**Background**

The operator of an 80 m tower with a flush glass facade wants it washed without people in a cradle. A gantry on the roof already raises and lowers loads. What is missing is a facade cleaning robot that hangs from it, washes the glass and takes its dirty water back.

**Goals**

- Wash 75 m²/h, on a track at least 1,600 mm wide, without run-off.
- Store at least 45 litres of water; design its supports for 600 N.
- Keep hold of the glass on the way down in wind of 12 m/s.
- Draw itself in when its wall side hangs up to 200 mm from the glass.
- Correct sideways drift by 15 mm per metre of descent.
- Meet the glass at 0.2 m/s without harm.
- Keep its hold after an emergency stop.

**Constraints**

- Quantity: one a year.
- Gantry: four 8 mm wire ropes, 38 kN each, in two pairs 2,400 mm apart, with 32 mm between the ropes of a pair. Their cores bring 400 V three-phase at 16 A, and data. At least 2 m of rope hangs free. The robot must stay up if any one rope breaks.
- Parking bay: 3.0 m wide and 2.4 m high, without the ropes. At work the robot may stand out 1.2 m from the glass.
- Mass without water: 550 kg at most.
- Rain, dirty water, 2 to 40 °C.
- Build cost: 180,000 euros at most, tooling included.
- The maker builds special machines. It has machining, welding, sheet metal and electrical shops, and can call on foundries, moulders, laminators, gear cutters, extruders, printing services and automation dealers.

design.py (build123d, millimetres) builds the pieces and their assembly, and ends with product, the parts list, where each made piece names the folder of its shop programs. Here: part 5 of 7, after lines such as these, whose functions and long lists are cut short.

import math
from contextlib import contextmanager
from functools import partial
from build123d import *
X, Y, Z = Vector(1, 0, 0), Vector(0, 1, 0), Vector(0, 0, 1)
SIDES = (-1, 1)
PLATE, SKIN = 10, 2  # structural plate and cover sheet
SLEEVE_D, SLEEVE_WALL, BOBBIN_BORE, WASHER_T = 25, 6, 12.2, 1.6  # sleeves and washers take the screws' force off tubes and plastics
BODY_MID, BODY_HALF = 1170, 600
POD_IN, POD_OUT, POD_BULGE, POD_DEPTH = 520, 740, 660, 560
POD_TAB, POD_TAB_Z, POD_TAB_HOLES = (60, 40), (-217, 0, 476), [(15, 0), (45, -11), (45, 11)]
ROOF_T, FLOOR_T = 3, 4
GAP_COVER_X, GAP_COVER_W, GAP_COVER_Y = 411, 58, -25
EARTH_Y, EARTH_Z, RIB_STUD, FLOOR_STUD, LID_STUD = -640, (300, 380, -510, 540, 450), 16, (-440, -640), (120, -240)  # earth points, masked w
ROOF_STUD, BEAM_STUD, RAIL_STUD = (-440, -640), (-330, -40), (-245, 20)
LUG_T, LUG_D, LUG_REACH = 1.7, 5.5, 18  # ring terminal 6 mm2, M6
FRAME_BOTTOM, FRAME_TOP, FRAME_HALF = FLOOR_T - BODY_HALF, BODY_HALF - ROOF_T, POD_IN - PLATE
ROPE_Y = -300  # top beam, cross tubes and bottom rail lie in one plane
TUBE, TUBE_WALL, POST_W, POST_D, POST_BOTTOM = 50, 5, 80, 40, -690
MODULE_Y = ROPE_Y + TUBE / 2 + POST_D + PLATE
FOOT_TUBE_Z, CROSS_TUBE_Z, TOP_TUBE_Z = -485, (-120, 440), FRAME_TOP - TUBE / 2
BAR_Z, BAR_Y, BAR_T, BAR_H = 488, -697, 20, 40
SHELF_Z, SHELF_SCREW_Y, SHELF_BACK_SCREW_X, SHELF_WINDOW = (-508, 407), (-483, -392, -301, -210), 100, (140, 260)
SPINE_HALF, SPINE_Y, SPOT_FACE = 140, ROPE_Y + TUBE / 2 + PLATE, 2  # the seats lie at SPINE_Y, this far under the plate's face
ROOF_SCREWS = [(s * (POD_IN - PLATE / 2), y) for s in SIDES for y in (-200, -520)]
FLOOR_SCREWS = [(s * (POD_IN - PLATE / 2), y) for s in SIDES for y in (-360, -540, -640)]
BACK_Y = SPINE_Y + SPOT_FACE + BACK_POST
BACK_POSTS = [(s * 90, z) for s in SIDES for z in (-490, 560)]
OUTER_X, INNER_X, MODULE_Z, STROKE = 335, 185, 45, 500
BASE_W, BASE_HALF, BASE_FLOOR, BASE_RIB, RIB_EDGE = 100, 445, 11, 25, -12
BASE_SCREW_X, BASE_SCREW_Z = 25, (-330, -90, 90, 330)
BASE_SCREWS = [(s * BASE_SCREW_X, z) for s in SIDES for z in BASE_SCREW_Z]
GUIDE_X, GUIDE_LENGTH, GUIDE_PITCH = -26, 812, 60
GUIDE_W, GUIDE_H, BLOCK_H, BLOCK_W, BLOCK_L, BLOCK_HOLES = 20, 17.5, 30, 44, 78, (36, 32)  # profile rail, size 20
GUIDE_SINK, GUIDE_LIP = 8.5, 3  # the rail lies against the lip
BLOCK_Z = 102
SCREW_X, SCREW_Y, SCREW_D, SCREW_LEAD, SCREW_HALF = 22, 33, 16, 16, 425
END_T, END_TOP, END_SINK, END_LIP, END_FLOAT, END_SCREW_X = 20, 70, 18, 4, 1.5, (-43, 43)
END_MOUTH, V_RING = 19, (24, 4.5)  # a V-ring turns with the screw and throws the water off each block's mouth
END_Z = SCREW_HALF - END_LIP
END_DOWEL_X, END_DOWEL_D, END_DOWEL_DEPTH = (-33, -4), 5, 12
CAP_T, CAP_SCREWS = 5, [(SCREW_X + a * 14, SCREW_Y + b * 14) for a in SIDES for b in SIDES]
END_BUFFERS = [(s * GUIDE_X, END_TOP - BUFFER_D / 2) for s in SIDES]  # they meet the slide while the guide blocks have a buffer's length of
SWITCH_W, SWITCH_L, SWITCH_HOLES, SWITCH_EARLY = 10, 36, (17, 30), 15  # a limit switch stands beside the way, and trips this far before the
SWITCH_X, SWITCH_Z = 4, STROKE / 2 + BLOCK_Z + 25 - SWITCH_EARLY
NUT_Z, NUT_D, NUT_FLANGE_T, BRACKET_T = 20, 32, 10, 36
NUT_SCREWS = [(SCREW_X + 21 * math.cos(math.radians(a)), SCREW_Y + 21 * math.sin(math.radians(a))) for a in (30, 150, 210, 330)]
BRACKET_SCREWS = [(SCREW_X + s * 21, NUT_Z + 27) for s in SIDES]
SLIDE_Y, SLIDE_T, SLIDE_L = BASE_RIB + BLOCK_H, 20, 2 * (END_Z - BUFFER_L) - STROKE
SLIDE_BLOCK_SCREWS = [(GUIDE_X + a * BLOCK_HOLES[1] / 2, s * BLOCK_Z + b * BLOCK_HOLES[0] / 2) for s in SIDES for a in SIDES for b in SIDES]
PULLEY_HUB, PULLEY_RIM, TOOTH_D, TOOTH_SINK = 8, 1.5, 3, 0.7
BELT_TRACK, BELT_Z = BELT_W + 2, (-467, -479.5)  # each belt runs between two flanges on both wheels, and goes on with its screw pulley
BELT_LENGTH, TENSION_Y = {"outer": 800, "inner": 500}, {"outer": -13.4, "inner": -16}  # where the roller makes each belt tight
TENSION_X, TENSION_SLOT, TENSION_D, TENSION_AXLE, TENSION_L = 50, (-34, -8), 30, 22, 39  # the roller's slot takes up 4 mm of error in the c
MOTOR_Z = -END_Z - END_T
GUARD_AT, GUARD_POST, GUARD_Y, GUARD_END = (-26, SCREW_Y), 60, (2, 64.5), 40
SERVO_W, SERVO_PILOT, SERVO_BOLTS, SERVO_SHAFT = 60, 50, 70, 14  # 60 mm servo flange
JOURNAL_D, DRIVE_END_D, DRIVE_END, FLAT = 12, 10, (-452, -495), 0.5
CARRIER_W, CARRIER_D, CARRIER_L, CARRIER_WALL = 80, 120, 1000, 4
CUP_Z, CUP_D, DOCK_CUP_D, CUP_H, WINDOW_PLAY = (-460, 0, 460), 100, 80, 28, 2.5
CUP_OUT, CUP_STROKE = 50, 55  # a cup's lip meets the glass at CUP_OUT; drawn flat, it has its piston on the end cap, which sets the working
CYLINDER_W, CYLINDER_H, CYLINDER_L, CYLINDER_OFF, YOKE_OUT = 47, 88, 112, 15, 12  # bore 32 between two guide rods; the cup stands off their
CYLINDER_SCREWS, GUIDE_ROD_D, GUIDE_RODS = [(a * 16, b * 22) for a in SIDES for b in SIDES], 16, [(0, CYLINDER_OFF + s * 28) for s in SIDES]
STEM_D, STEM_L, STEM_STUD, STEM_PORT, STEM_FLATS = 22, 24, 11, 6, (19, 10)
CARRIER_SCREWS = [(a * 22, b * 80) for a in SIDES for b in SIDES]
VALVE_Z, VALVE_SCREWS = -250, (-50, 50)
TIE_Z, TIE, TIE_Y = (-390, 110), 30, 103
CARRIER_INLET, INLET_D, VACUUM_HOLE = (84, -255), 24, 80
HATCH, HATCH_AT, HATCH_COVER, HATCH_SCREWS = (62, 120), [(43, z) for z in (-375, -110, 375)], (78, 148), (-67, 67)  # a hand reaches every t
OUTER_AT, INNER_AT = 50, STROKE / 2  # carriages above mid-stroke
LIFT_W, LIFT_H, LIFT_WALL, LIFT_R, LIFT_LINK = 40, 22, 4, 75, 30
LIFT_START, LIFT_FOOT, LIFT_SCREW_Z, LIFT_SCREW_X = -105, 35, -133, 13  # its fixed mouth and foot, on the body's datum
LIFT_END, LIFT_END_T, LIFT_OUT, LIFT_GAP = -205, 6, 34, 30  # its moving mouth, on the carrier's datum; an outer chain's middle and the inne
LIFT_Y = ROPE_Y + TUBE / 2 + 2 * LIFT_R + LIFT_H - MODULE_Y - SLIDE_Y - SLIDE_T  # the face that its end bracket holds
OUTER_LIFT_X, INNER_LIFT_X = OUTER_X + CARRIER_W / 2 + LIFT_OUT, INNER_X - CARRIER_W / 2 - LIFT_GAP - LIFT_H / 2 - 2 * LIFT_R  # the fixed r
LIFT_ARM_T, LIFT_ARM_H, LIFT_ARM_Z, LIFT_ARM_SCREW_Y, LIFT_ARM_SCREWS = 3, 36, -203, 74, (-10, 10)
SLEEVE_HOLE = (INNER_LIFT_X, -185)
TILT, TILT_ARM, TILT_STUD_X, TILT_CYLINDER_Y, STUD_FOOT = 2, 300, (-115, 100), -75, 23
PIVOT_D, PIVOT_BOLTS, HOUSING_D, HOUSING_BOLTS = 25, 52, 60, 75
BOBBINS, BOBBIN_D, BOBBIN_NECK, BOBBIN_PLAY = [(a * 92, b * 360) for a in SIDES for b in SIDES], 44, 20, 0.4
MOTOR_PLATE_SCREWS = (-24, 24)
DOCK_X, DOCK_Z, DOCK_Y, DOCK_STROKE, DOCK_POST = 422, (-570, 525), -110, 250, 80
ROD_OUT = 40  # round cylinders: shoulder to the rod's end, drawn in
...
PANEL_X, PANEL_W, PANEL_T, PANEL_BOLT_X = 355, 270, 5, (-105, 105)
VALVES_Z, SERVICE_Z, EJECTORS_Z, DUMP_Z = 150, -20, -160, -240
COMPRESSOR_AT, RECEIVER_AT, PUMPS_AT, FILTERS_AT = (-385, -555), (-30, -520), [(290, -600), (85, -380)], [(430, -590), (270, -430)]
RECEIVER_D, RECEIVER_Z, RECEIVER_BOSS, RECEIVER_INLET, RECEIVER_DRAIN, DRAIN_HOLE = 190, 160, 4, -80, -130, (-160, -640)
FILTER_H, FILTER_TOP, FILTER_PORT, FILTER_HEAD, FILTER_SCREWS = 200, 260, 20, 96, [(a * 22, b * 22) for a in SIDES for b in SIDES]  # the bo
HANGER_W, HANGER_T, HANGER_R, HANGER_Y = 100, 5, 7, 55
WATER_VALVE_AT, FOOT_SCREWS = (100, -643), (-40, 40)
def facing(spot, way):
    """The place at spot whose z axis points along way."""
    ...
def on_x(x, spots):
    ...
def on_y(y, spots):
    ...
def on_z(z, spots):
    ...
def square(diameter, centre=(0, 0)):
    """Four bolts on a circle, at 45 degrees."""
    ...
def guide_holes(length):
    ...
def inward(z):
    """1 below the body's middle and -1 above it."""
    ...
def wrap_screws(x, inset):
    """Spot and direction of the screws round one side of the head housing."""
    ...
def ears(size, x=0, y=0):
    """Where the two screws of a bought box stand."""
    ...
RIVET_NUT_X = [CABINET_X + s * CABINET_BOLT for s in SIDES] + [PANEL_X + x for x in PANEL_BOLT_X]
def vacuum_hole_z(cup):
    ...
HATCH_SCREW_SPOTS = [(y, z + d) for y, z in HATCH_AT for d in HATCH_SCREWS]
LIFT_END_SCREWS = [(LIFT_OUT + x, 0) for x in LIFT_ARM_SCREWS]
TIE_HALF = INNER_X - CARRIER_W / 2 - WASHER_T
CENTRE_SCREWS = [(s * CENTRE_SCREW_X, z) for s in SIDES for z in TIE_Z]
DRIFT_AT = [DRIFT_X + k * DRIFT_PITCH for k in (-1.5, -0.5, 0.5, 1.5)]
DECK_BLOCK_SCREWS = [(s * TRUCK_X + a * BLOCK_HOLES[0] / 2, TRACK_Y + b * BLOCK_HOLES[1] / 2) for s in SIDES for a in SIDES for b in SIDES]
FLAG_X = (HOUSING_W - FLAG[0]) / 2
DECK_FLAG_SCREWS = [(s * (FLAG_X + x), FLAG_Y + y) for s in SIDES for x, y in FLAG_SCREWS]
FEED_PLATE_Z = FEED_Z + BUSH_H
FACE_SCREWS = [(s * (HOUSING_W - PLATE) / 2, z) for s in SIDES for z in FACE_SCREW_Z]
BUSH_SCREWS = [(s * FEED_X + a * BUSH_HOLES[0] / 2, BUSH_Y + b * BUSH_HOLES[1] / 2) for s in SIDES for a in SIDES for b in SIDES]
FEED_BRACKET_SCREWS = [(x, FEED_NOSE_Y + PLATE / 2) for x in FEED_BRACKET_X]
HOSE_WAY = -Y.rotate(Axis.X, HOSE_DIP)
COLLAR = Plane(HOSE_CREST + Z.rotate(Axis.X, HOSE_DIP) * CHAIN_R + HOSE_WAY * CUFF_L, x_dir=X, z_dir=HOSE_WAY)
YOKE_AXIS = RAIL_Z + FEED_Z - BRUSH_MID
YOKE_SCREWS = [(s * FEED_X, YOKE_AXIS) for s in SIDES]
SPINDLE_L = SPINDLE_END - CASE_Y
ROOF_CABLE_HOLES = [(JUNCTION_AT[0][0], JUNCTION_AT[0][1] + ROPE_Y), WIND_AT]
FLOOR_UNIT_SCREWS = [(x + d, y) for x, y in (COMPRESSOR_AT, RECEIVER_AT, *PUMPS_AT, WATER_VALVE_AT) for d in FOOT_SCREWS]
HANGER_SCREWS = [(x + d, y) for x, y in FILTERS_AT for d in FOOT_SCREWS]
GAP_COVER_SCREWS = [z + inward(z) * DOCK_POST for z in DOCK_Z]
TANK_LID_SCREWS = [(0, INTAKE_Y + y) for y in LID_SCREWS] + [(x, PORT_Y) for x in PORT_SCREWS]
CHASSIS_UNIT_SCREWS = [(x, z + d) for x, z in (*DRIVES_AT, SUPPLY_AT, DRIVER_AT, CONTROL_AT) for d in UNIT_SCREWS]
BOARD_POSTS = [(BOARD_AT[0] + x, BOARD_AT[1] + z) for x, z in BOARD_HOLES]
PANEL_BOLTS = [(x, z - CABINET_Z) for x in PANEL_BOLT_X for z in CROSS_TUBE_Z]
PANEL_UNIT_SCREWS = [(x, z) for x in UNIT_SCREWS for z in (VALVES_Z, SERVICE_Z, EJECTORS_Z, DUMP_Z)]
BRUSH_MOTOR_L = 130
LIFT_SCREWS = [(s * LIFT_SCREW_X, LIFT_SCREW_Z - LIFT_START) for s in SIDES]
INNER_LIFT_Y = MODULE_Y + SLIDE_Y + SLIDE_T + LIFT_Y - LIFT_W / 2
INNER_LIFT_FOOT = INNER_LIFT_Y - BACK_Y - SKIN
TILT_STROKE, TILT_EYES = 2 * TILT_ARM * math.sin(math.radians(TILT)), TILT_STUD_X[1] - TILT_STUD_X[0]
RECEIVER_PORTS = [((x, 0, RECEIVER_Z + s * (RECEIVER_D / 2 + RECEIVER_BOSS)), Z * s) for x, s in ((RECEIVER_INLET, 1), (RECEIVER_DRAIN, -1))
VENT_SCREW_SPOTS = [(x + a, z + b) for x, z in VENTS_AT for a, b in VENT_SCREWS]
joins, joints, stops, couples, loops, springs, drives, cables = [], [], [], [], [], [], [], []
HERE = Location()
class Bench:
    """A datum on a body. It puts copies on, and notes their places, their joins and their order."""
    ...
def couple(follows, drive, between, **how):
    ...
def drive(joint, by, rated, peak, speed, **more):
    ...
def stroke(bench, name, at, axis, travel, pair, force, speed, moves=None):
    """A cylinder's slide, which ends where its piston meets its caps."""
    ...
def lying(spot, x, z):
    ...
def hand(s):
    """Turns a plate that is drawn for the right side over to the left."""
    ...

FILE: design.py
def turn(s):
    return Rot(0, 0, 90 - 90 * s)


BODY = Bench(Pos(0, 0, BODY_MID))
MODULES = BODY.on(Pos(0, MODULE_Y, MODULE_Z))
TOP = Bench(Pos(0, ROPE_Y, BEAM_TOP))
PLUG = TOP.on(body="service plug")
RAIL = Bench(Pos(0, ROPE_Y, RAIL_Z))
CARRIAGE = RAIL.on(Pos(HEAD_X, 0, 0), "carriage")
HEAD = Bench(Pos(HEAD_X, GLASS_Y, BRUSH_MID), "head")
CASE = BODY.on(Pos(CABINET_X, MOUNT_Y, CABINET_Z))
PANEL = BODY.on(Pos(PANEL_X, MOUNT_Y, CABINET_Z))
CUPS, CARRIERS, LUGS = [], {}, {}


def earth(name, bench, spot, out, lead):
    """A ring terminal and a lock washer on bare metal; the wire leaves along lead. Gives where screw or nut bears."""
    spot = Vector(spot)
    bench.put("Earth lug", lying(spot, lead, out), out, 14)
    bench.fit("Lock washer", [spot + out * LUG_T], out, 14)
    LUGS[name] = [bench, *[spot + out * (LUG_D + 0.5) / 2 + lead * (LUG_REACH + far) for far in (0, 30)]]
    return [spot + out * (LUG_T + WASHER_T)]


def weld_frame():
    b = BODY
    left = b.put("Bulkhead", Pos(PLATE / 2 - POD_IN, 0, 0))
    tubes = [b.put(name, Pos(0, ROPE_Y, z), X, weld=left) for name, z in zip(("Foot tube", "Cross tube", "Cross tube", "Top tube"), (FOOT_TUBE_Z, *CROSS_TUBE_Z, TOP_TUBE_Z))]
    b.put("Frame sleeve", [Pos(x, ROPE_Y, FRAME_TOP - TUBE) for x in BEAM_BOLT_X], Z, TUBE, weld=tubes[-1])
    sides = [left, b.put("Bulkhead", Pos(POD_IN - PLATE / 2, 0, 0), X, weld=tubes)]
    b.put("Front bar", [Pos(0, BAR_Y, s * BAR_Z) for s in SIDES], -Y, weld=sides)
    spine = b.put("Spine", Pos(0, SPINE_Y, MODULE_Z), Y, weld=tubes)
    MODULES.put("Motor shelf", Pos(SCREW_X, SCREW_Y, MOTOR_Z), Y, weld=spine)
    for s, side in zip(SIDES, sides):
        post = b.put("Post", Pos(s * OUTER_X, MODULE_Y - PLATE, 0), Y, weld=tubes)
        MODULES.put("Module pad", [Pos(s * OUTER_X, 0, z) for z in BASE_SCREW_Z], Y, weld=post)
        b.put("Foot", Pos(s * OUTER_X, ROPE_Y, POST_BOTTOM - PLATE), -Z, weld=post)
        b.put("Shelf", [Pos(s * POD_IN, 0, z) * hand(s) for z in SHELF_Z], X * s, weld=side)
        b.put("Docking lug", [lying((s * DOCK_X, DOCK_Y, z), X * s, Z * inward(z)) for z in DOCK_Z], Y, weld=side)
        b.put("Pod tab", [Pos(s * POD_IN, 0, z) * hand(s) for z in POD_TAB_Z], X * s, weld=side)
        for name, z, lead in (("frame", EARTH_Z[0], -Z), ("frame's side", EARTH_Z[4], Y)):
            b.screws(6, 12, earth((name, s), b, (s * POD_IN, EARTH_Y, z), X * s, lead), X * -s)
    for name, z, lead in (("frame", EARTH_Z[1], Z), ("frame's foot", EARTH_Z[2], -Z), ("frame's top", EARTH_Z[3], Z)):
        b.screws(6, 12, earth(name, b, (-FRAME_HALF, EARTH_Y, z), X, lead), -X)
    for tube, z in zip(tubes[1:], CROSS_TUBE_Z):
        b.fit("Rivet nut", [(x, ROPE_Y - TUBE / 2, z) for x in RIVET_NUT_X], -Y, crimp=tube)


def build_module(m, name, carrier, at, s):
    """A linear module with its slide at the height at. Gives its nut, screw and pulley, and what meets at its two ends."""
    slide, screw, axis = m.on(Pos(0, 0, at), carrier), m.on(Pos(SCREW_X, SCREW_Y, 0), name), (SCREW_X, SCREW_Y, 0)
    base = m.put("Module base")
    m.put("Module rail", lying((GUIDE_X, BASE_RIB, 0), Z, Y), Y)
    m.screws(5, 16, [(GUIDE_X, BASE_RIB + GUIDE_H - GUIDE_SINK, z) for z in guide_holes(GUIDE_LENGTH)], -Y, travel=30)
    buffers, end_blocks = [], []
    for k, end_name in zip(SIDES, ("Fixed block", "Floating block")):
        slide.put("Guide block", lying((GUIDE_X, BASE_RIB, k * BLOCK_Z), Z, Y), Z * k, GUIDE_LENGTH)
        with m.aside(Z * k, 40):
            end_blocks.append(m.put(end_name, Pos(0, 0, k * END_Z)))
            buffers.append(m.fit("Buffer", on_z(k * END_Z, END_BUFFERS), Z * -k, 12)[0])
        if k < 0:
            with m.aside(Z, 90):
                shaft, nut = screw.unit(("Ball screw", "Ball nut"), HERE, None, 0, carrier, Pos(0, 0, at + NUT_Z))
                for end in SIDES:
                    screw.fit("V-ring", [(0, 0, end * (END_Z - V_RING[1]))], Z * end, 85, press=shaft)
            slide.put("Nut bracket", Pos(0, 0, NUT_Z), Z, GUIDE_LENGTH)
            slide.screws(4, 20, on_z(NUT_Z - NUT_FLANGE_T, NUT_SCREWS), Z)
    m.fit("Block dowel", [(x, BASE_FLOOR + 8, k * (END_Z + END_T / 2)) for x in END_DOWEL_X for k in SIDES], -Y, 22, press=base)
    m.screws(5, 50, [(x, END_TOP - END_SINK, k * (END_Z + END_T / 2)) for x in END_SCREW_X for k in SIDES], -Y, travel=END_TOP)
    for z, way in ((-SCREW_HALF - 8, -Z), (-SCREW_HALF - 16, -Z), (SCREW_HALF, Z)):
        m.bearing(6001, Pos(SCREW_X, SCREW_Y, z), way, name, shaft, travel=75)
    screw.put("Screw circlip", Pos(0, 0, SCREW_HALF + 8.05), Z, snap=shaft)
    if m.way(Z)[2] > 0:  # a seat that opens upward is capped; one that opens downward drains
        m.fit("End cap", [(SCREW_X, SCREW_Y, END_Z + END_T - 4)], Z, 8, press=end_blocks[1])
    m.put("Bearing cap", Pos(SCREW_X, SCREW_Y, MOTOR_Z - CAP_T), -Z, 60)
    m.screws(4, 12, on_z(MOTOR_Z - CAP_T, CAP_SCREWS), Z)
    screw.fit("Screw lock nut", [(0, 0, MOTOR_Z)], -Z, 60)
    end = DRIVE_END[0] if s < 0 else BELT_Z[1] + BELT_Z[0] - DRIVE_END[0]
    screw.put("Screw key", HERE, -Y, 5, press=shaft)
    wheel = screw.put("Screw pulley", Pos(0, 0, end) * hand(s), -Z, 50)
    screw.fit("Set screw", [(0, DRIVE_END_D / 2 - FLAT + 6, end + s * PULLEY_HUB / 2)], Y)
    if s < 0:
        m.put("Limit switch", [lying((SWITCH_X, BASE_FLOOR, k * SWITCH_Z), Z * k, Y) for k in SIDES], Y, 50)
        m.screws(3, 16, [(SWITCH_X, BASE_FLOOR + SWITCH_W, k * (SWITCH_Z + z)) for z in SWITCH_HOLES for k in SIDES], -Y, travel=50)
    plate = slide.put("Slide", Pos(0, SLIDE_Y, 0), Y)
    slide.screws(5, 16, on_y(SLIDE_Y + SLIDE_T - 9, SLIDE_BLOCK_SCREWS), -Y, travel=30)
    slide.screws(5, 20, on_y(SLIDE_Y + SLIDE_T - 9, BRACKET_SCREWS), -Y, travel=30)
    m.joint(name, "hinge", name, axis, Z)
    return {"joint": name, "nut": nut, "screw": shaft, "pulley": wheel, "ends": [(plate, buffer) for buffer in buffers]}


def drive_pair(pair, name, modules, reach):
    """The servo between two modules, its two belts and their guard."""
    rotor = pair.on(Pos(SCREW_X, SCREW_Y, 0), f"{name} servo")
    motor = pair.unit(("Servo", "Servo shaft"), Pos(SCREW_X, SCREW_Y, MOTOR_Z), Z, 40, rotor.body)
    pair.screws(5, 20, on_z(MOTOR_Z - PLATE, square(SERVO_BOLTS, (SCREW_X, SCREW_Y))), Z)
    rotor.put("Servo key", Pos(0, 0, MOTOR_Z), -Y, 5, press=motor[1])
    wheel = rotor.put("Servo pulley", Pos(0, 0, DRIVE_END[0]) * hand(-1), -Z)
    rotor.fit("Set screw", [(0, SERVO_SHAFT / 2 - FLAT + 6, DRIVE_END[0] - PULLEY_HUB / 2)], Y)
    belts = [pair.put(f"{name.capitalize()} belt", Pos(SCREW_X, SCREW_Y, z) * hand(s), "wound") for s, z in zip(SIDES, BELT_Z)]
    for s, side in zip(SIDES, ("first", "second")):
        axle, roller = pair.on(lying((SCREW_X + s * TENSION_X, SCREW_Y + TENSION_Y[name], MOTOR_Z - PLATE), X * -s, -Z)), f"{side} {name} roller"
        axle.unit(("Tension sleeve", "Tension roller"), HERE, Z, 45, roller)
        axle.screws(8, 60, [(0, 0, TENSION_L)], -Z)
        axle.fit("Roller washer", [(0, 0, -PLATE)], -Z, 14)
        axle.fit("Roller nut", [(0, 0, -PLATE - WASHER_T)], -Z, 12)
        axle.joint(roller, "hinge", roller, (0, 0, TENSION_L / 2), Z)
    posts, end = [(s * reach + GUARD_AT[0], GUARD_AT[1]) for s in SIDES], MOTOR_Z - GUARD_POST
    pair.fit("Guard standoff", on_z(MOTOR_Z, posts), -Z, 12)
    pair.put(f"{name.capitalize()} belt guard", Pos(0, 0, end), Y, 70)
    pair.screws(6, 12, on_z(end - SKIN, posts), Z, button=True)
    pair.joint(rotor.body, "hinge", rotor.body, (SCREW_X, SCREW_Y, 0), Z)
    first, second = modules
    couple(first["joint"], f"{name} pair", [first["screw"], first["nut"]], ratio=-360 / SCREW_LEAD * pair.way(Z)[2], unit=True)
    couple(rotor.body, first["joint"], [wheel, first["pulley"]], belt=belts[0])
    couple(second["joint"], rotor.body, [second["pulley"], wheel], belt=belts[1])
    drive(f"{name} pair", motor, 670, 2000, 500, brake=True)


def fit_cup(bench, stem, z, cup="Cup"):
    """A stem and a vacuum cup on a yoke's face at z."""
    bench.put(stem, Pos(0, 0, z), Z, 20)
    bench.fit("Push-in fitting", [(0, STEM_FLATS[0] / 2, z + STEM_PORT)], Y, 6)
    bench.unit((f"{cup} fitting", cup), Pos(0, 0, z + STEM_L), Z, 12)


def chain_side(c, s):
    """The datum of a chain arm on the side s of a carrier."""
    return c.on(Pos(s * CARRIER_W / 2, 0, LIFT_ARM_Z) * hand(s))


def build_carrier(c, out, arm=None):
    with c.aside(Y, 40):
        tube = c.put("Carrier")
        for s in SIDES:
            c.fit("Carrier grommet", on_x(s * CARRIER_W / 2, [CARRIER_INLET]), X * s, 8)
        c.fit("Tube grommet", [(0, CARRIER_D, vacuum_hole_z(z)) for z in CUP_Z], Y, 8)
        c.put("Cup valves", lying((0, CARRIER_WALL, VALVE_Z), X, Y), -Z, 330)
        c.screws(6, 16, [(0, 0, VALVE_Z + z) for z in VALVE_SCREWS], Y, button=True)
        for z in CUP_Z:
            name = f"cup {len(CUPS) + 1}"
            seat = lying((0, CARRIER_WALL, z), X * -inward(z), Y)
            pair = c.unit(("Cup cylinder", "Cup piston"), seat, Y, CARRIER_D, name, Pos(0, 0, out))
            CUPS.append((c, c.on(seat * Pos(0, 0, out), name), z))
            fit_cup(CUPS[-1][1], "Cup stem", CYLINDER_L + YOKE_OUT)
            stroke(c, name, (0, CARRIER_D, z), Y, [-out, CUP_STROKE - out], pair, (450, 480), 200)  # it lands at 1 bar, with 80 N of the 531 N that a cup holds, and gets 6 bar once the other pair has let go
        c.screws(6, 16, on_y(0, [(x, cup + z) for cup in CUP_Z for x, z in CYLINDER_SCREWS]), Y, button=True)
        c.put("Hatch cover", [Pos(CARRIER_W / 2, y, z) for y, z in HATCH_AT], X)
        c.screws(4, 6, on_x(CARRIER_W / 2 + SKIN, HATCH_SCREW_SPOTS), -X, button=True)
        c.put("Carrier plug", Pos(0, CARRIER_D / 2, CARRIER_L / 2), Z, 15, press=tube)  # the lower end stays open and drains
        if arm:
            arm.put("Chain arm", HERE, X)
            arm.screws(4, 8, [(LIFT_ARM_T, LIFT_ARM_SCREW_Y, z) for z in LIFT_ARM_SCREWS], -X, button=True)
    c.screws(6, 20, on_y(CARRIER_WALL, CARRIER_SCREWS), -Y, travel=CARRIER_D + 20)
    if arm:
        arm.screws(4, 8, on_y(LIFT_Y + LIFT_END_T + LIFT_ARM_T, LIFT_END_SCREWS), -Y, button=True)


def fit_modules():
    modules = []
    for s, name, carrier in zip(SIDES, ("outer pair", "outer twin"), ("left outer carrier", "right outer carrier")):
        m = MODULES.on(Pos(s * OUTER_X, 0, 0))
        with m.aside(Y, 40):
            modules.append(build_module(m, f"outer screw {len(modules) + 1}", carrier, OUTER_AT, s))
        m.washered(6, 60, on_y(-PLATE - POST_D, BASE_SCREWS), Y)
        m.slide(name, carrier, (GUIDE_X, SLIDE_Y, OUTER_AT), Z, [-STROKE / 2 - OUTER_AT, STROKE / 2 - OUTER_AT], modules[-1]["ends"])
        CARRIERS["outer", s] = m.on(Pos(0, SLIDE_Y + SLIDE_T, OUTER_AT), carrier)
    fit_inner_pair()
    drive_pair(MODULES, "outer", modules, OUTER_X)
    couple("outer twin", modules[1]["joint"], [modules[1]["nut"], modules[1]["screw"]], ratio=-SCREW_LEAD / 360, unit=True)


def fit_inner_pair():
    m, t = MODULES, MODULES.on(body="tilt plate")
    pair, spine, modules = t.on(hand(-1)), SPINE_Y - MODULE_Y, []
    with m.aside(Y, 40):
        housing = m.put("Pivot housing", facing((0, spine + PLATE, 0), -Y))
        rings = [m.bearing(6005, facing((0, spine + PLATE - z, 0), -Y), Y, t.body, seat=housing, travel=30) for z in (12, 0)]
    m.screws(6, 20, on_y(spine + PLATE, square(HOUSING_BOLTS)), -Y)
    m.fit("Tail stud", [(TILT_STUD_X[0], spine - PLATE, -TILT_ARM)], -Y, 25)
    m.fit("Stud nut", [(TILT_STUD_X[0], spine, -TILT_ARM)], Y)
    m.fit("Bobbin", on_y(spine, BOBBINS), Y)
    with t.aside(Y, 90):
        t.put("Tilt plate")
        shaft = t.put("Pivot shaft", facing((0, -PLATE, 0), -Y), -Y)
        t.screws(6, 20, on_y(-2 * PLATE, square(PIVOT_BOLTS)), Y)
        t.fit("Rod stud", [(TILT_STUD_X[1], -PLATE, -TILT_ARM)], -Y, 25)
        t.fit("Stud nut", [(TILT_STUD_X[1], 0, -TILT_ARM)], Y)
        pair.put("Motor plate", Pos(SCREW_X, SCREW_Y, MOTOR_Z), -Z)
        pair.screws(6, 20, [(SCREW_X + x, -PLATE / 2, MOTOR_Z - PLATE) for x in MOTOR_PLATE_SCREWS], Z)
        for s in SIDES:
            module = pair.on(Pos(s * INNER_X, 0, 0))
            with module.aside(Y, 40):
                modules.append(build_module(module, f"inner screw {len(modules) + 1}", "inner carriers", -INNER_AT, s))
            module.washered(6, 20, on_y(-PLATE, BASE_SCREWS), Y)
            CARRIERS["inner", s] = t.on(Pos(s * INNER_X, SLIDE_Y + SLIDE_T, INNER_AT), "inner carriers")
        drive_pair(pair, "inner", modules, INNER_X)
    joins.extend([ring, shaft, "press"] for ring in rings)
    end = spine + PLATE - 24
    t.fit("Pivot washer", [(0, end, 0)], -Y)
    t.screws(8, 16, [(0, end - 3, 0)], Y)
    m.fit("Bobbin cap", on_y(BOBBIN_PLAY, BOBBINS), Y)
    m.fit("Bobbin sleeve", on_y(spine, BOBBINS), Y, 50)
    m.fit("Bobbin washer", on_y(BOBBIN_PLAY + 6, BOBBINS), Y)
    m.screws(8, 60, on_y(BOBBIN_PLAY + 6 + WASHER_T, BOBBINS), -Y)
    tail, rod = [(x, TILT_CYLINDER_Y, -TILT_ARM) for x in TILT_STUD_X]
    barrel = m.on(body="tilt cylinder")
    cylinder = barrel.unit(("Tilt cylinder", "Tilt piston"), lying(tail, -Z, X), -Y, 20, "tilt piston")
    for bench, (x, y, z), name in ((m, tail, "Tail stud-1"), (t, rod, "Rod stud-1")):
        bench.fit("Stud circlip", [(x, y - 7.3, z)], -Y, 10, snap=name)
    m.joint("tilt", "hinge", t.body, (0, 0, 0), Y, [-TILT, TILT])  # it rests only at both ends and in the middle
    m.joint("tilt cylinder", "hinge", barrel.body, tail, Y)
    barrel.joint("tilt piston", "slide", "tilt piston", rod, X, [-TILT_STROKE / 2 - 0.3, TILT_STROKE / 2 + 0.3])
    loops.append({"between": ["tilt piston", t.body], "at": m.spot(rod), "axis": m.way(Y)})
    drive("tilt", cylinder, 120, 140, 4)
    t.slide("inner pair", "inner carriers", (0, SLIDE_Y, INNER_AT), Z, [-STROKE / 2 - INNER_AT, STROKE / 2 - INNER_AT], modules[0]["ends"][::-1])


LIFTS = {("outer", s): BODY.on(Pos(s * OUTER_LIFT_X, ROPE_Y + (TUBE + LIFT_H) / 2, LIFT_START)) for s in SIDES}
LIFTS["inner", 1] = BODY.on(lying((INNER_LIFT_X, INNER_LIFT_Y, LIFT_START), -Y, Z))


def fit_chain(pair, s, side):
    """A standing chain, whose end lies at that side of the carrier. Gives the datum of the carrier's arm."""
    lift, arm = LIFTS[pair, s], chain_side(CARRIERS[pair, s], side)
    BODY.step([lift.add(f"{pair.capitalize()} chain", HERE), arm.add("Carrier chain end", HERE)], Y)
    return arm


def fit_carriers():
    BODY.fit("Panel standoff", on_y(SPINE_Y + SPOT_FACE, BACK_POSTS), Y, 12)
    with BODY.aside(Y, 30):
        BODY.put("Back panel", Pos(0, BACK_Y, 0))
        BODY.fit("Wrap grommet", on_y(BACK_Y + SKIN, [SLEEVE_HOLE]), Y, 8)
        arm = fit_chain("inner", 1, -1)
        LIFTS["inner", 1].screws(5, 12, on_x(INNER_LIFT_FOOT + SKIN, LIFT_SCREWS), -X, button=True)
    BODY.screws(6, 12, on_y(BACK_Y + SKIN, BACK_POSTS), -Y, button=True)
    for s in SIDES:
        build_carrier(CARRIERS["inner", s], 0, arm if s > 0 else None)
    middle = CARRIERS["inner", 1].on(Pos(-INNER_X, 0, 0))
    for s in SIDES:
        middle.put("Tie shim", [facing((s * TIE_HALF, TIE_Y, z), X * s) for z in TIE_Z], X * -s)
    middle.put("Tie", [Pos(0, TIE_Y, z) for z in TIE_Z], Y, 40)
    for s in SIDES:
        middle.screws(6, 90, [(s * (INNER_X + CARRIER_W / 2), TIE_Y, z) for z in TIE_Z], X * -s)
    middle.put("Centre plate", Pos(0, TIE_Y + TIE / 2, 0), Y)
    middle.screws(5, 10, on_y(TIE_Y + TIE / 2 + SKIN, CENTRE_SCREWS), -Y, button=True)
    for s in SIDES:
        arm = fit_chain("outer", s, s)
        LIFTS["outer", s].screws(5, 10, on_y(LIFT_WALL - LIFT_H / 2, LIFT_SCREWS), -Y, button=True)
        build_carrier(CARRIERS["outer", s], CUP_OUT, arm)


DOCKS = [BODY.on(lying((s * DOCK_X, DOCK_Y - PLATE / 2, z), X * -inward(z), Y), f"docking {k + 1}") for k, (s, z) in enumerate((s, z) for s in SIDES for z in DOCK_Z)]


def fit_docking():
    for piston_end in DOCKS:
        lug = piston_end.on(body="frame")
        pair = lug.unit(("Docking cylinder", "Docking piston"), HERE, [Z * -235, Y * -10, Z * -400] if lug.way(Y)[2] < 0 else [Z * -45, Y * -120], 0, piston_end.body)
        lug.put("Large panel nut", Pos(0, 0, PLATE), Z, 40)
        lug.put("Docking bush", Pos(0, DOCK_GUIDE, PLATE), Z, DOCK_BUSH[1])
        lug.screws(5, 16, on_z(PLATE + DOCK_BUSH[3], square(DOCK_BOLTS, (0, DOCK_GUIDE))), -Z)
        piston_end.put("Docking rod", facing((0, DOCK_GUIDE, ROD_OUT), -Z), Z, DOCK_ROD_L)
        piston_end.put("Docking yoke", Pos(0, 0, ROD_OUT), Z)
        piston_end.screws(8, 20, [(0, DOCK_GUIDE, ROD_OUT + DOCK_YOKE_T)], -Z)
        fit_cup(piston_end.on(turn(-1)), "Docking stem", ROD_OUT + DOCK_YOKE_T, "Docking cup")
        stroke(lug, piston_end.body, (0, 0, ROD_OUT), Z, [0, DOCK_STROKE], pair, (242, 480), 50)  # at 3.5 bar it pulls with 242 N of the 340 N that its cup holds, and its valve stops it at the working gap


def fit_fenders():
    for k, (s, wheel_z) in enumerate((s, z) for s in SIDES for z in WHEEL_Z):
        name, up = f"fender {k + 1}", -inward(wheel_z)
        side = BODY.on(Pos(s * (FRAME_HALF - PLATE), ARM_Y, wheel_z - up * ARM_AXLE[1]) * hand(up))
        arm, wheel, x = side.on(body=name), side.on(body=f"wheel {k + 1}"), s * up
        pin = side.put("Dowel", facing((-x * PLATE, *ARM_STOP), X * x), X * -x, 12, press=f"Bulkhead-{1 + (s > 0)}")
        seat, tip = [(0, y, SPRING_Z) for y in (SEAT_Y, SEAT_Y + SPRING_FITTED)]
        side.put("Pivot pin", facing((2 * x * PLATE, 0, 0), X * -x), X * x, 35)
        side.screws(6, 16, on_x(x * (2 * PLATE + PIN_FLANGE[1]), square(PIN_BOLTS)), X * -x)
        with side.aside(X * -x, 25):
            lever = arm.put("Fender arm")
            for face in SIDES:
                arm.fit("Arm bush", [(face * ARM_T / 2, 0, 0)], X * face, 10, press=lever)
            arm.fit("Axle washer", [(-x * ARM_T / 2, *ARM_AXLE)], X * -x)
            hub = (-x * (ARM_T / 2 + AXLE_WASHER_T), *ARM_AXLE)
            wheel.fit("Wheel", [hub], X * -x)
            arm.fit("Axle screw", [hub], X * -x, 60)
            arm.screws(6, 12, [tip], Y)
        side.fit("Pivot washer", [(x * (PLATE - ARM_ROOM), 0, 0)], X * -x, 10)
        side.screws(8, 16, [(x * (PLATE - ARM_ROOM - 3), 0, 0)], X * x)
        with side.aside([Y * (SPRING_FITTED - SPRING_FREE - 7), X * (-x * 25)], 0):
            side.put("Spring seat")
            side.screws(6, 12, [seat], -Y)
            buffer = side.fit("Buffer", [(0, ARM_BUFFER_Y, ARM_BUFFER_Z)], Y, 12)[0]
            coil = side.fit("Fender spring", [seat], Y, 10)[0]
        side.screws(8, 30, on_x(-x * PLATE, SEAT_SCREWS), X * x)
        springs.append({"copy": coil, "from": ["frame", side.spot(seat)], "to": [name, side.spot(tip)]})
        side.joint(name, "hinge", name, (0, 0, 0), X, [0, ARM_SWING])
        stops.extend({"joint": name, "at": angle, "between": [lever, end]} for angle, end in ((0, pin), (ARM_SWING, buffer)))
        arm.joint(wheel.body, "hinge", wheel.body, (0, *ARM_AXLE), X)
    for s in SIDES:
        spots = [(s * GAP_COVER_X, z) for z in GAP_COVER_SCREWS]
        BODY.fit("Cover standoff", on_y(DOCK_Y + PLATE / 2, spots), Y, 12)
        BODY.put("Gap cover", Pos(s * GAP_COVER_X, GAP_COVER_Y, 0), Y)
        BODY.screws(6, 12, on_y(GAP_COVER_Y + SKIN, spots), -Y, button=True)


TANK_Z, TANK_TOP = SHELF_Z[0] + PLATE / 2, PLATE + TANK[2] + TANK_LID_T
TANKS = {s: BODY.on(Pos(s * TANK_X, ROPE_Y, TANK_Z) * turn(s)) for s in SIDES}
EXHAUST, SILENCER = Vector(EXHAUST_X, INTAKE_Y, TANK_TOP + EXHAUST_TOP), BODY.on(Pos(-POD_IN - SILENCER_OUT, *SILENCER_AT))

def fit_plant():
    b = BODY
    b.put("Floor", Pos(0, 0, -BODY_HALF), -Z, 50)
    b.screws(5, 16, on_z(-BODY_HALF, FLOOR_SCREWS), Z, button=True)
    b.screws(6, 16, on_z(-BODY_HALF, [FLOOR_STUD]), Z, button=True)
    b.put("Nut", Pos(*earth("floor", b, (*FLOOR_STUD, FRAME_BOTTOM), Z, -X)), [Z * 60, Y * -150])
    b.fit("Tube grommet", on_z(FRAME_BOTTOM, [DRAIN_HOLE]), Z, 8)
    way_in = [Z * 260, Y * -450]
    for x, y in reversed(FILTERS_AT):
        hanger = b.on(Pos(x, y, FRAME_BOTTOM))
        with b.aside(way_in, 0):
            hanger.put("Filter bracket")
            hanger.put("Filter", Pos(0, 0, FILTER_TOP), -Y, FILTER_HEAD)
            hanger.screws(5, 16, on_z(FILTER_TOP + HANGER_T, FILTER_SCREWS), -Z)
    b.screws(6, 16, on_z(-BODY_HALF, HANGER_SCREWS), Z, button=True)
    b.put("Nut", [Pos(x, y, FRAME_BOTTOM + HANGER_T) for x, y in HANGER_SCREWS], [Z * 45, Y * -400])
    for name, (x, y) in zip(("Compressor", "Pump", "Pump"), (COMPRESSOR_AT, *PUMPS_AT)):
        b.put(name, Pos(x, y, FRAME_BOTTOM), way_in)
    with b.aside(way_in, 0):
        receiver = b.on(Pos(*RECEIVER_AT, FRAME_BOTTOM))
        receiver.put("Receiver")
        for name, (spot, out) in zip(("Unloader valve", "Drain valve"), RECEIVER_PORTS):
            receiver.put(name, lying(spot, X, out), out, 12)
    b.put("Water valve", Pos(*WATER_VALVE_AT, FRAME_BOTTOM), way_in)
    b.screws(6, 16, on_z(-BODY_HALF, FLOOR_UNIT_SCREWS), Z, button=True)
    for s, t in TANKS.items():
        with t.aside([Z * (STANDPIPE_DROP + 5), X * 230], 0):
            floor, (outlet, inlet) = t.put("Tank floor"), [t.on(Pos(0, y, 0)) for y in TANK_PORTS]
            outlet.put("Outlet elbow", turn(s), -Z, 35)
            outlet.put("Outlet nut", Pos(0, 0, PLATE), Z, 25)
            outlet.put("Strainer", Pos(0, 0, PLATE + OUTLET_NUT), Z, 15)
            inlet.fit("Hose fitting", [(0, 0, 0)], -Z, 20)
            inlet.put("Back nut", Pos(0, 0, PLATE), Z, 12)
            t.put("Standpipe", Pos(-STANDPIPE_X, 0, -STANDPIPE_DROP), Z, STANDPIPE_DROP + 20, weld=floor)
            drain = t.put("Drain pipe", Pos(DRAIN_X, 0, -DRAIN_DROP), -Z, 20, weld=floor)
            wall = t.put("Tank wall", Pos(0, 0, PLATE), Z, weld=floor)
            t.put("Tank baffle", [Pos(0, k * BAFFLE_Y, PLATE) for k in SIDES], Z, TANK[2], weld=wall)
            with t.aside(Z, BELL[2] + 10):
                lid = t.put("Tank lid", Pos(0, 0, PLATE + TANK[2]), weld=wall)
                if s < 0:
                    t.fit("Tank bell", [(-STANDPIPE_X, 0, PLATE + TANK[2])], -Z, weld=lid)
            blower = t.put("Breather" if s > 0 else "Suction turbine", Pos(0, INTAKE_Y, TANK_TOP), Z)
            t.put("Tank hatch", Pos(0, PORT_Y, TANK_TOP), Z)
            t.screws(5, 16, on_z(TANK_TOP + EAR_T, TANK_LID_SCREWS), -Z)
        t.washered(6, 20, on_z(PLATE, TANK_SCREWS), -Z)
        t.put("Drain cock", Pos(DRAIN_X, 0, DRAIN_SOCKET - DRAIN_DROP) * turn(s), -Z, weld=drain)
        if s < 0:
            t.fit("Hose cuff", [EXHAUST - Z * SPIGOT], Z, clamp=blower)
    with SILENCER.aside(-X, 30):
        SILENCER.fit("Hose cuff", [(0, 0, 0)], Z, clamp=SILENCER.put("Silencer"))
    SILENCER.screws(5, 12, on_x(SILENCER_OUT - EAR_T, SILENCER_EARS), X)
    with PANEL.aside(-Y, 100):
        PANEL.put("Air panel")
        for name, z in (("Valve terminal", VALVES_Z), ("Service unit", SERVICE_Z), ("Docking ejectors", EJECTORS_Z), ("Dump valve", DUMP_Z)):
            PANEL.put(name, lying((0, -PANEL_T, z), X, -Y), -Y)
        PANEL.screws(5, 16, on_y(0, PANEL_UNIT_SCREWS), -Y)
    PANEL.screws(8, 20, on_y(-PANEL_T, PANEL_BOLTS), Y)


CHASSIS = CASE.on(lying((0, CHASSIS_Y - CHASSIS_T, 0), X, -Y))
DIN_UNITS = {"Controller": (-70, DIN_Z[0]), "Breaker": (-170, DIN_Z[1]), "Contactor": (-105, DIN_Z[1]), "Safety relay": (-55, DIN_Z[1]), "Terminals": (20, DIN_Z[1]),
             "Slack relay": (79, DIN_Z[1]), "Overload relay": (104, DIN_Z[1]), "Recovery relay": (-218, DIN_Z[1])}


def fit_cabinet():
    c, face = CASE, CHASSIS
    c.put("Cabinet", HERE, -Y, 400)
    c.screws(8, 16, on_y(-CABINET_WALL, square(2 * math.sqrt(2) * CABINET_BOLT)), Y)
    for s, glands in zip(SIDES, (BOTTOM_GLANDS, TOP_GLANDS)):
        c.put("Gland", [facing(spot, Z * s) for spot in on_z(s * CABINET[0] / 2, glands)], [Z * (s * 60), Y * -400])
    with c.aside(-Y, CABINET[1]):
        c.put("Chassis", Pos(0, CHASSIS_Y, 0))
        face.put("Servo drive", [Pos(*at) for at in DRIVES_AT], Z)
        face.put("Power supply", Pos(*SUPPLY_AT), Z)
        face.put("Control supply", Pos(*CONTROL_AT), Z)
        face.put("Brush driver", Pos(*DRIVER_AT), Z)
        face.screws(5, 12, on_z(-CHASSIS_T, CHASSIS_UNIT_SCREWS), Z)
        rails = dict(zip(DIN_Z, face.put("DIN rail", [Pos(0, z) for z in DIN_Z], Z)))
        face.screws(4, 6, [(x, z, 1) for x in DIN_SCREWS for z in DIN_Z], -Z, button=True)
        for name, at in DIN_UNITS.items():
            face.put(name, Pos(*at), Z, snap=rails[at[1]])
        face.fit("Board standoff", on_z(0, BOARD_POSTS), Z, 10)
        face.put("Scanner board", Pos(*BOARD_AT, BOARD_POST), Z)
        face.screws(3, 6, on_z(BOARD_POST + 1.6, BOARD_POSTS), -Z)
    face.screws(6, 12, on_z(0, CHASSIS_SCREWS), -Z)
    lid = c.on(Pos(0, -CABINET[1], 0))
    with lid.aside(-Y, 60):
        lid.put("Cabinet lid")
        lid.fit("Nut", earth("lid", lid, *on_y(0, [LID_STUD]), Y, Z), Y, 14)
        for name, (x, z) in zip(("Filter fan", "Exit filter"), VENTS_AT):
            lid.put(name, lying((x, -SKIN, z), X, -Y), -Y)
        lid.screws(5, 12, on_y(0, VENT_SCREW_SPOTS), -Y, button=True)
    lid.screws(5, 12, on_y(-SKIN, CABINET_LID_SCREWS), Y, button=True)


def fit_eddy_sensors(bench, xs, z, t):
    """They stand on a plate whose upper face lies at z."""
    bench.put("Eddy sensor", [Pos(x, SENSOR_FACE, z) for x in xs], Z)
    bench.screws(5, t + 6, [(x, SENSOR_FACE + y, z - t) for x in xs for y in SENSOR_SCREWS], Z)


SCANNER_TOP, TAB_Z = 2 * SADDLE_T + SCANNER_DROP, MAST_H + MAST_D / 2
FEELERS = {-1: "left feeler", 1: "right feeler"}


def weld_top_beam():
    t = TOP
    beam = t.put("Top beam")
    t.put("Beam sleeve", [Pos(x, 0, -BEAM) for x in BEAM_BOLT_X], Z, BEAM, weld=beam)
    t.put("Beam pad", [Pos(x, 0, -BEAM - PAD_T) for x in BEAM_BOLT_X], -Z, weld=beam)
    for s in SIDES:
        arms = [t.put("Outrigger", Pos(s * OUTRIGGER_X, k * (BEAM + OUTRIGGER_L) / 2, 0), Y * k, weld=beam) for k in SIDES]
        saddle = t.put("Saddle", Pos(0, 0, SADDLE_T / 2) * hand(s), Z, weld=[beam, *arms])
        t.put("Reel guard", Pos(s * REEL_X, -SADDLE_Y, 0), -Y, weld=saddle)
        drum = t.put("Reel drum", Pos(s * REEL_X, 0, SADDLE_T), Z, weld=saddle)
        t.put("Reel bowl", Pos(s * REEL_X, 0, SADDLE_T + DRUM_H), Z, weld=drum)
        end = t.on(turn(s))
        bar = end.put("Switch bar", HERE, Z, weld=beam)
        cheeks = [end.put("Head cheek", Pos(ROPE_X, k * (BEAM + PLATE) / 2, 0), Y * k, weld=[beam, bar]) for k in SIDES]
        end.put("Head cap", Pos(HEAD_END, 0, 0), X, weld=cheeks)
    mast = t.put("Sensor mast", Pos(*MAST_AT), Z, weld=beam)
    t.put("Sensor tab", Pos(MAST_AT[0], SENSOR_FACE, TAB_Z), Z, weld=mast)


def fit_on_bar(name, s, x, size, y=0):
    TOP.put(name, Pos(s * x, y, SWITCH_BAR_H) * turn(s), Z)
    TOP.screws(4, 10, on_z(SWITCH_BAR_H + EAR_T, ears(size, s * x, y)), -Z)


def fit_top_beam():
    t, roof = TOP, BODY.on(Pos(0, 0, FRAME_TOP))
    with roof.aside(Z, 30):
        roof.put("Roof")
        roof.screws(6, 16, on_z(ROOF_T, [ROOF_STUD]), -Z, button=True)
        roof.fit("Nut", earth("roof", roof, (*ROOF_STUD, 0), -Z, -X), -Z, 14)
    roof.screws(5, 12, on_z(ROOF_T, ROOF_SCREWS), -Z, button=True)
    roof.fit("Roof grommet", on_z(ROOF_T, ROOF_CABLE_HOLES[:1]), Z, 8)
    with t.aside(Z, 400):
        weld_top_beam()
        t.screws(6, 12, earth("beam", t, *on_y(-BEAM / 2, [BEAM_STUD]), -Y, -X), Y)
        t.put("Cable duct", Pos(0, -BEAM / 2, 0), -Y)
        t.screws(5, 10, on_y(-BEAM / 2 - DUCT_WALL, DUCT_SCREWS), Y, travel=DUCT[0] + 10)
        t.fit("Tube plug", [(MAST_AT[0], MAST_REACH, MAST_H)], Y, 70, press="Sensor mast-1")
        fit_eddy_sensors(t, MAST_AT[:1], TAB_Z + SADDLE_T, SADDLE_T)
        for s, (x, y) in zip(SIDES, JUNCTION_AT):
            t.put("Junction box", Pos(x, y, SADDLE_T), [X * (-s * 20), Y * -160, Z * 200])
            t.screws(6, 16, [(x + d, y, 0) for d in JUNCTION_SCREWS], Z)
            t.fit("Reel standoff", [(s * REEL_X, 0, SADDLE_T)], Z, 12)
            t.put("Reel lid", Pos(s * REEL_X, 0, SADDLE_T + REEL_POST), Z)
            t.screws(6, 12, [(s * REEL_X, 0, SADDLE_T + REEL_POST + BOWL_T)], -Z, button=True)
            posts = [(s * x, y) for x, y in SCANNER_SCREWS]
            t.fit("Scanner standoff", on_z(SADDLE_T, posts), Z, 12)
            with t.aside(Y, 60):
                t.put("Scanner plate", Pos(0, 0, SCANNER_TOP - SADDLE_T / 2) * hand(s))
                fit_eddy_sensors(t, [s * x for x in DRIFT_AT], SCANNER_TOP, SADDLE_T)
                touch, name = t.on(Pos(s * TOUCH_AT[0], TOUCH_AT[1], SCANNER_TOP)), FEELERS[s]
                stroke(touch, name, (0, TOUCH_TIP, TOUCH_Z), Y, [0, TOUCH_STROKE], touch.unit(("Touch sensor", "Touch feeler"), HERE, Z, 30, name), (5, 10), 100)
                t.screws(5, 12, [(s * TOUCH_AT[0] + x, TOUCH_AT[1], SCANNER_TOP - SADDLE_T) for x in TOUCH_SCREWS], Z)
            t.screws(6, 16, on_z(SCANNER_TOP, posts), -Z)
            fit_on_bar("Lead box", s, LEAD_BOX_X, LEAD_BOX)
            t.put("Overload switch", lying((s * OVERLOAD_X, -BEAM / 2, SWITCH_BAR_H / 2), X * s, -Y), -Y)
            t.screws(5, 10, [(s * OVERLOAD_X + x, -BEAM / 2 - EAR_T, SWITCH_BAR_H / 2) for x in OVERLOAD_SCREWS], Y)
    under = -BEAM - PAD_T - TUBE
    t.fit("Washer", [(x, 0, 0) for x in BEAM_BOLT_X], Z, 200)
    t.screws(12, 180, [(x, 0, 2.5) for x in BEAM_BOLT_X], -Z)
    for name, z in (("Washer", under), ("Lock nut", under - 2.5)):
        t.put(name, [facing((x, 0, z), -Z) for x in BEAM_BOLT_X], [Z * -38, Y * -150])
    roof.unit(("Anemometer", "Wind cups"), Pos(*WIND_AT, ROOF_T), Z, 30, "wind cups")
    roof.screws(5, 10, [(WIND_AT[0] + x, WIND_AT[1], 0) for x in WIND_SCREWS], Z)
    roof.joint("wind cups", "hinge", "wind cups", (*WIND_AT, WIND_H), Z)


def hang():
    t = TOP
    for s in SIDES:
        eye_at = t.on(Pos(s * ROPE_X, 0, PIN_Z))
        with eye_at.aside(Z, 160):
            thimble = eye_at.put("Thimble", facing((0, 0, 0), Y))
            ropes = eye_at.put("Rope", [Pos(0, ROPE_TRIM + k * ROPE_APART / 2, 0) for k in SIDES], "wound", tie=thimble)  # each eye is swaged shut round the thimble
        eye_at.put("Load pin", lying((0, -BEAM / 2 - PLATE, 0), Z, Y), -Y, 125)
        eye_at.screws(5, 12, [(0, -BEAM / 2 - PLATE - 3, PIN_FLAG)], Y)
        eye_at.fit("Washer", [(0, BEAM / 2 + PLATE, 0)], Y)
        eye_at.fit("Lock nut", [(0, BEAM / 2 + PLATE + 2.5, 0)], Y)
        for k in SIDES:
            fit_on_bar("Slack switch" if s > 0 else "Left slack switch", s, SLACK_X, SLACK_BOX, k * ROPE_APART / 2)
    t.put("Rope disc", Pos(ROPE_X, ROPE_TRIM, ROPE_DISC_Z), Z, 160, clamp=ropes)
    PLUG.put("Service plug", Pos(PLUG_AT), -Z)
    joints.append({"name": PLUG.body, "type": "ball", "on": t.body, "moves": PLUG.body, "at": t.spot(PLUG_AT), "axis": t.way(Z), "range": [-10, 10], "slack": True})  # it dangles on its lead


def build_head():
    h = HEAD
    gear = lambda z, y=CASE_Y + 0.2: lying((0, y, z), Z, Y)
    brushes = [h.on(body=f"brush {k + 1}") for k in range(len(BRUSH_Z))]
    idlers = [h.on(body=f"idler {k + 1}") for k in range(len(IDLER_Z))]
    rotor_end = h.on(body="brush pinion")
    h.put("Back plate")
    motor = h.unit(("Brush motor", "Brush motor shaft"), lying((0, BACK_PLATE_Y, 0), Z, -Y), -Y, 35, rotor_end.body)
    h.screws(5, 12, on_y(CASE_Y - 5.5, square(BRUSH_MOTOR_BOLTS)), -Y, travel=20)
    rotor_end.put("Key", lying((0, BACK_PLATE_Y, 0), Z, -Y), Z, 5, press=motor[1])
    pinion = rotor_end.put("Pinion", gear(0), Y)
    spindles, wheels = [], []
    for b, z in zip(brushes, BRUSH_Z):
        with h.aside(Y, 30):  # each bearing is pressed to its shoulder by its inner ring, with the anvil under the gear
            spindles.append(b.put("Brush spindle", gear(z, CASE_Y)))
            for y, way in ((CASE_Y - 6, -Y), (CASE_Y + SPINDLE_SPAN, Y)):
                h.bearing(6900, gear(z, y), way, b.body, spindles[-1], travel=SPINDLE_L)
        if z + BRUSH_PITCH / 2 in IDLER_Z:  # an idler goes in before its second neighbour, into one mesh only
            wheels.append(idlers[len(wheels)].put("Idler gear", gear(z + BRUSH_PITCH / 2), Y))
    case = h.put("Gear case", HERE, Y, 70)
    h.put("Dowel", [gear(z, CASE_Y - 6) for z in IDLER_Z], Y, 40, press=case)
    with h.aside(Y, 40):
        shell = h.put("Head shell")
        h.put("Lip seal", [gear(z, SHELL_Y) for z in BRUSH_Z], -Y, 10, press=shell)
        h.fit("Ball unit", on_y(-LIP_T, BALLS), Y, 12, glue=shell)
        h.put("Suction lip", HERE, Y)
        h.put("Lip frame", HERE, Y)
        h.screws(3, 10, on_y(LIP_FRAME_T - LIP_T, LIP_SCREWS), -Y, button=True)
        tail = h.fit("Suction tail", [(0, SHELL_Y + TAIL_DEPTH, SUCTION_Z)], -Y, glue=shell)
    h.screws(5, 50, on_y(BACK_PLATE_Y, CASE_SCREWS), Y)  # the liquid gasket on both joint faces is left off
    for b, z in zip(brushes, BRUSH_Z):
        b.put("Brush disc", gear(z, DISC_Y[0]), Y)
        b.put("Bristles", gear(z, DISC_Y[1] - TUFT_DEPTH), Y)
        b.put("Brush retainer", gear(z, DISC_Y[1]), Y)
        b.screws(4, 12, [(0, DISC_Y[1] + RETAINER[1], z)], -Y, button=True)
    for s, end in zip(SIDES, SHELL_Z):
        for name, foot_at, out, (rear, _, screw) in (("Side feeler", (s * SHELL_W / 2, 0, sum(CASE_Z) / 2), X * s, SIDE_FEELER), ("End feeler", (0, 0, end), Z * s, END_FEELER)):
            edge = h.on(lying(foot_at, Y.cross(out), out))
            edge.put("Feeler switch", Pos(0, FEELER_SWITCH_Y, 0), Z, glue=shell)
            edge.put(name, HERE, Z)
            edge.screws(4, 10 if name == "End feeler" else 8, [(k * screw, rear + 5, FEELER_T) for k in SIDES], -Z, button=True)
    h.fit("Rubber mount", on_y(BACK_PLATE_Y, MOUNTS), -Y, 12)
    h.fit("Drip valve", on_y(BACK_PLATE_Y, [WATER_AT]), -Y, 12)
    h.fit("Non-return cuff", [(0, SHELL_Y + TAIL_DEPTH - TAIL_L + SPIGOT, SUCTION_Z)], -Y, clamp=tail)
    for bench, z in zip([rotor_end, *brushes, *idlers], [0, *BRUSH_Z, *IDLER_Z]):
        h.joint("brushes" if bench is rotor_end else bench.body, "hinge", bench.body, (0, CASE_Y, z), Y)
    for k, (inner, outer) in enumerate(((1, 0), (2, 3))):
        couple(brushes[inner].body, "brushes", [spindles[inner], pinion], ratio=-1)
        couple(idlers[k].body, brushes[inner].body, [wheels[k], spindles[inner]], ratio=-1)
        couple(brushes[outer].body, idlers[k].body, [spindles[outer], wheels[k]], ratio=-1)
    drive("brushes", motor, 4.5, 9, 1800)


def build_carriage():
    c, h = CARRIAGE, HEAD
    yoke_back = GLASS_Y + YOKE_Y - PLATE - ROPE_Y
    deck = c.put("Deck", Pos(0, 0, DECK_Z))
    c.put("Switch flag", [Pos(s * FLAG_X, FLAG_Y, DECK_Z + FLAG[2] / 2) * hand(s) for s in SIDES], Z)
    c.screws(4, 10, on_z(DECK_Z + FLAG[2], DECK_FLAG_SCREWS), -Z, button=True)
    c.put("Guide block", [lying((s * TRUCK_X, TRACK_Y, 0), X, -Z) for s in SIDES], Z)
    c.screws(5, 16, on_z(DECK_Z - PLATE, DECK_BLOCK_SCREWS), Z)
    clamp = c.put("Belt clamp", Pos(0, 0, DECK_Z), Z)
    c.screws(5, 20, on_z(DECK_Z + 12, CLAMP_SCREWS), -Z, travel=30)
    with c.aside(-Z, 40):
        c.put("Feed plate", Pos(0, 0, FEED_PLATE_Z))
        c.put("Ball bush", [Pos(s * FEED_X, BUSH_Y, FEED_Z) for s in SIDES], -Z)
        c.screws(6, 20, on_z(FEED_PLATE_Z + PLATE, BUSH_SCREWS), -Z)
        c.put("Feed bracket", Pos(0, FEED_NOSE_Y, FEED_Z), -Z)
        c.screws(5, 20, on_z(FEED_PLATE_Z + PLATE, FEED_BRACKET_SCREWS), -Z)
        pair = c.unit(("Feed cylinder", "Feed piston"), facing((0, FEED_NOSE_Y, FEED_Z), Y), -Y, 200, h.body, Pos(0, 0, FEED_OUT))
        c.fit("Small panel nut", [(0, FEED_NOSE_Y + PLATE, FEED_Z)], Y, 200)
        for s in SIDES:
            c.put("Housing side", Pos(s * (HOUSING_W - PLATE) / 2, 0, 0), X * s)
            c.screws(5, 20, [(s * HOUSING_W / 2, y, FEED_PLATE_Z + PLATE / 2) for y in FEED_SCREW_Y], X * -s, button=True)
    c.screws(5, 20, on_z(DECK_Z, DECK_SCREWS), -Z, button=True)
    c.put("Housing wrap", HERE, -Y, 200)
    for s in SIDES:
        for spots, way in wrap_screws(s * (HOUSING_W - PLATE) / 2, 0):
            c.screws(4, 10, spots, way, button=True)
    c.put("Housing face", Pos(0, DECK_Y[1], 0), Y, 200)
    c.screws(4, 10, on_y(DECK_Y[1], FACE_SCREWS), -Y, button=True)
    c.on(body=h.body).put("Feed rod", [facing((s * FEED_X, yoke_back, FEED_Z), -Y) for s in SIDES], Y, FEED_ROD_L)
    h.put("Yoke", Pos(0, YOKE_Y, 0), Y)
    h.screws(8, 25, on_y(YOKE_Y, YOKE_SCREWS), -Y)
    h.screws(6, 20, [(0, YOKE_Y, YOKE_AXIS)], -Y)
    with h.aside(Y, BRUSH_MOTOR_L):
        build_head()
    h.screws(6, 16, on_y(YOKE_Y - PLATE, MOUNTS), Y)
    stroke(c, "feed", (0, yoke_back, FEED_Z), Y, [-FEED_OUT, FEED_STROKE - FEED_OUT], pair, (100, 290), 100, h.body)  # 100 N at the regulator's 2 bar
    c.fit("Wrap grommet", on_z(DECK_Z, [WRAP_HOLE]), Z, 8)
    with c.aside(Z, 30):
        c.put("Chain bracket", Pos(0, BRACKET_Y, 0))
        coupler = c.put("Hose coupler", HERE, -Y)
        c.screws(5, 10, on_y(BRACKET_Y - 6, COUPLER_SCREWS), Y)
        c.fit("Hose cuff", [COLLAR.origin], -HOSE_WAY, clamp=coupler)
        c.fit("Wide cuff", [COLLAR.origin + HOSE_WAY * COLLAR_T], HOSE_WAY, clamp=coupler)
    c.screws(5, 12, on_z(DECK_Z + BRACKET_SHEET, BRACKET_FOOT_SCREWS), -Z)
    return deck, clamp


SHELF_TOP = RAIL_WALL - SCANNER_DROP
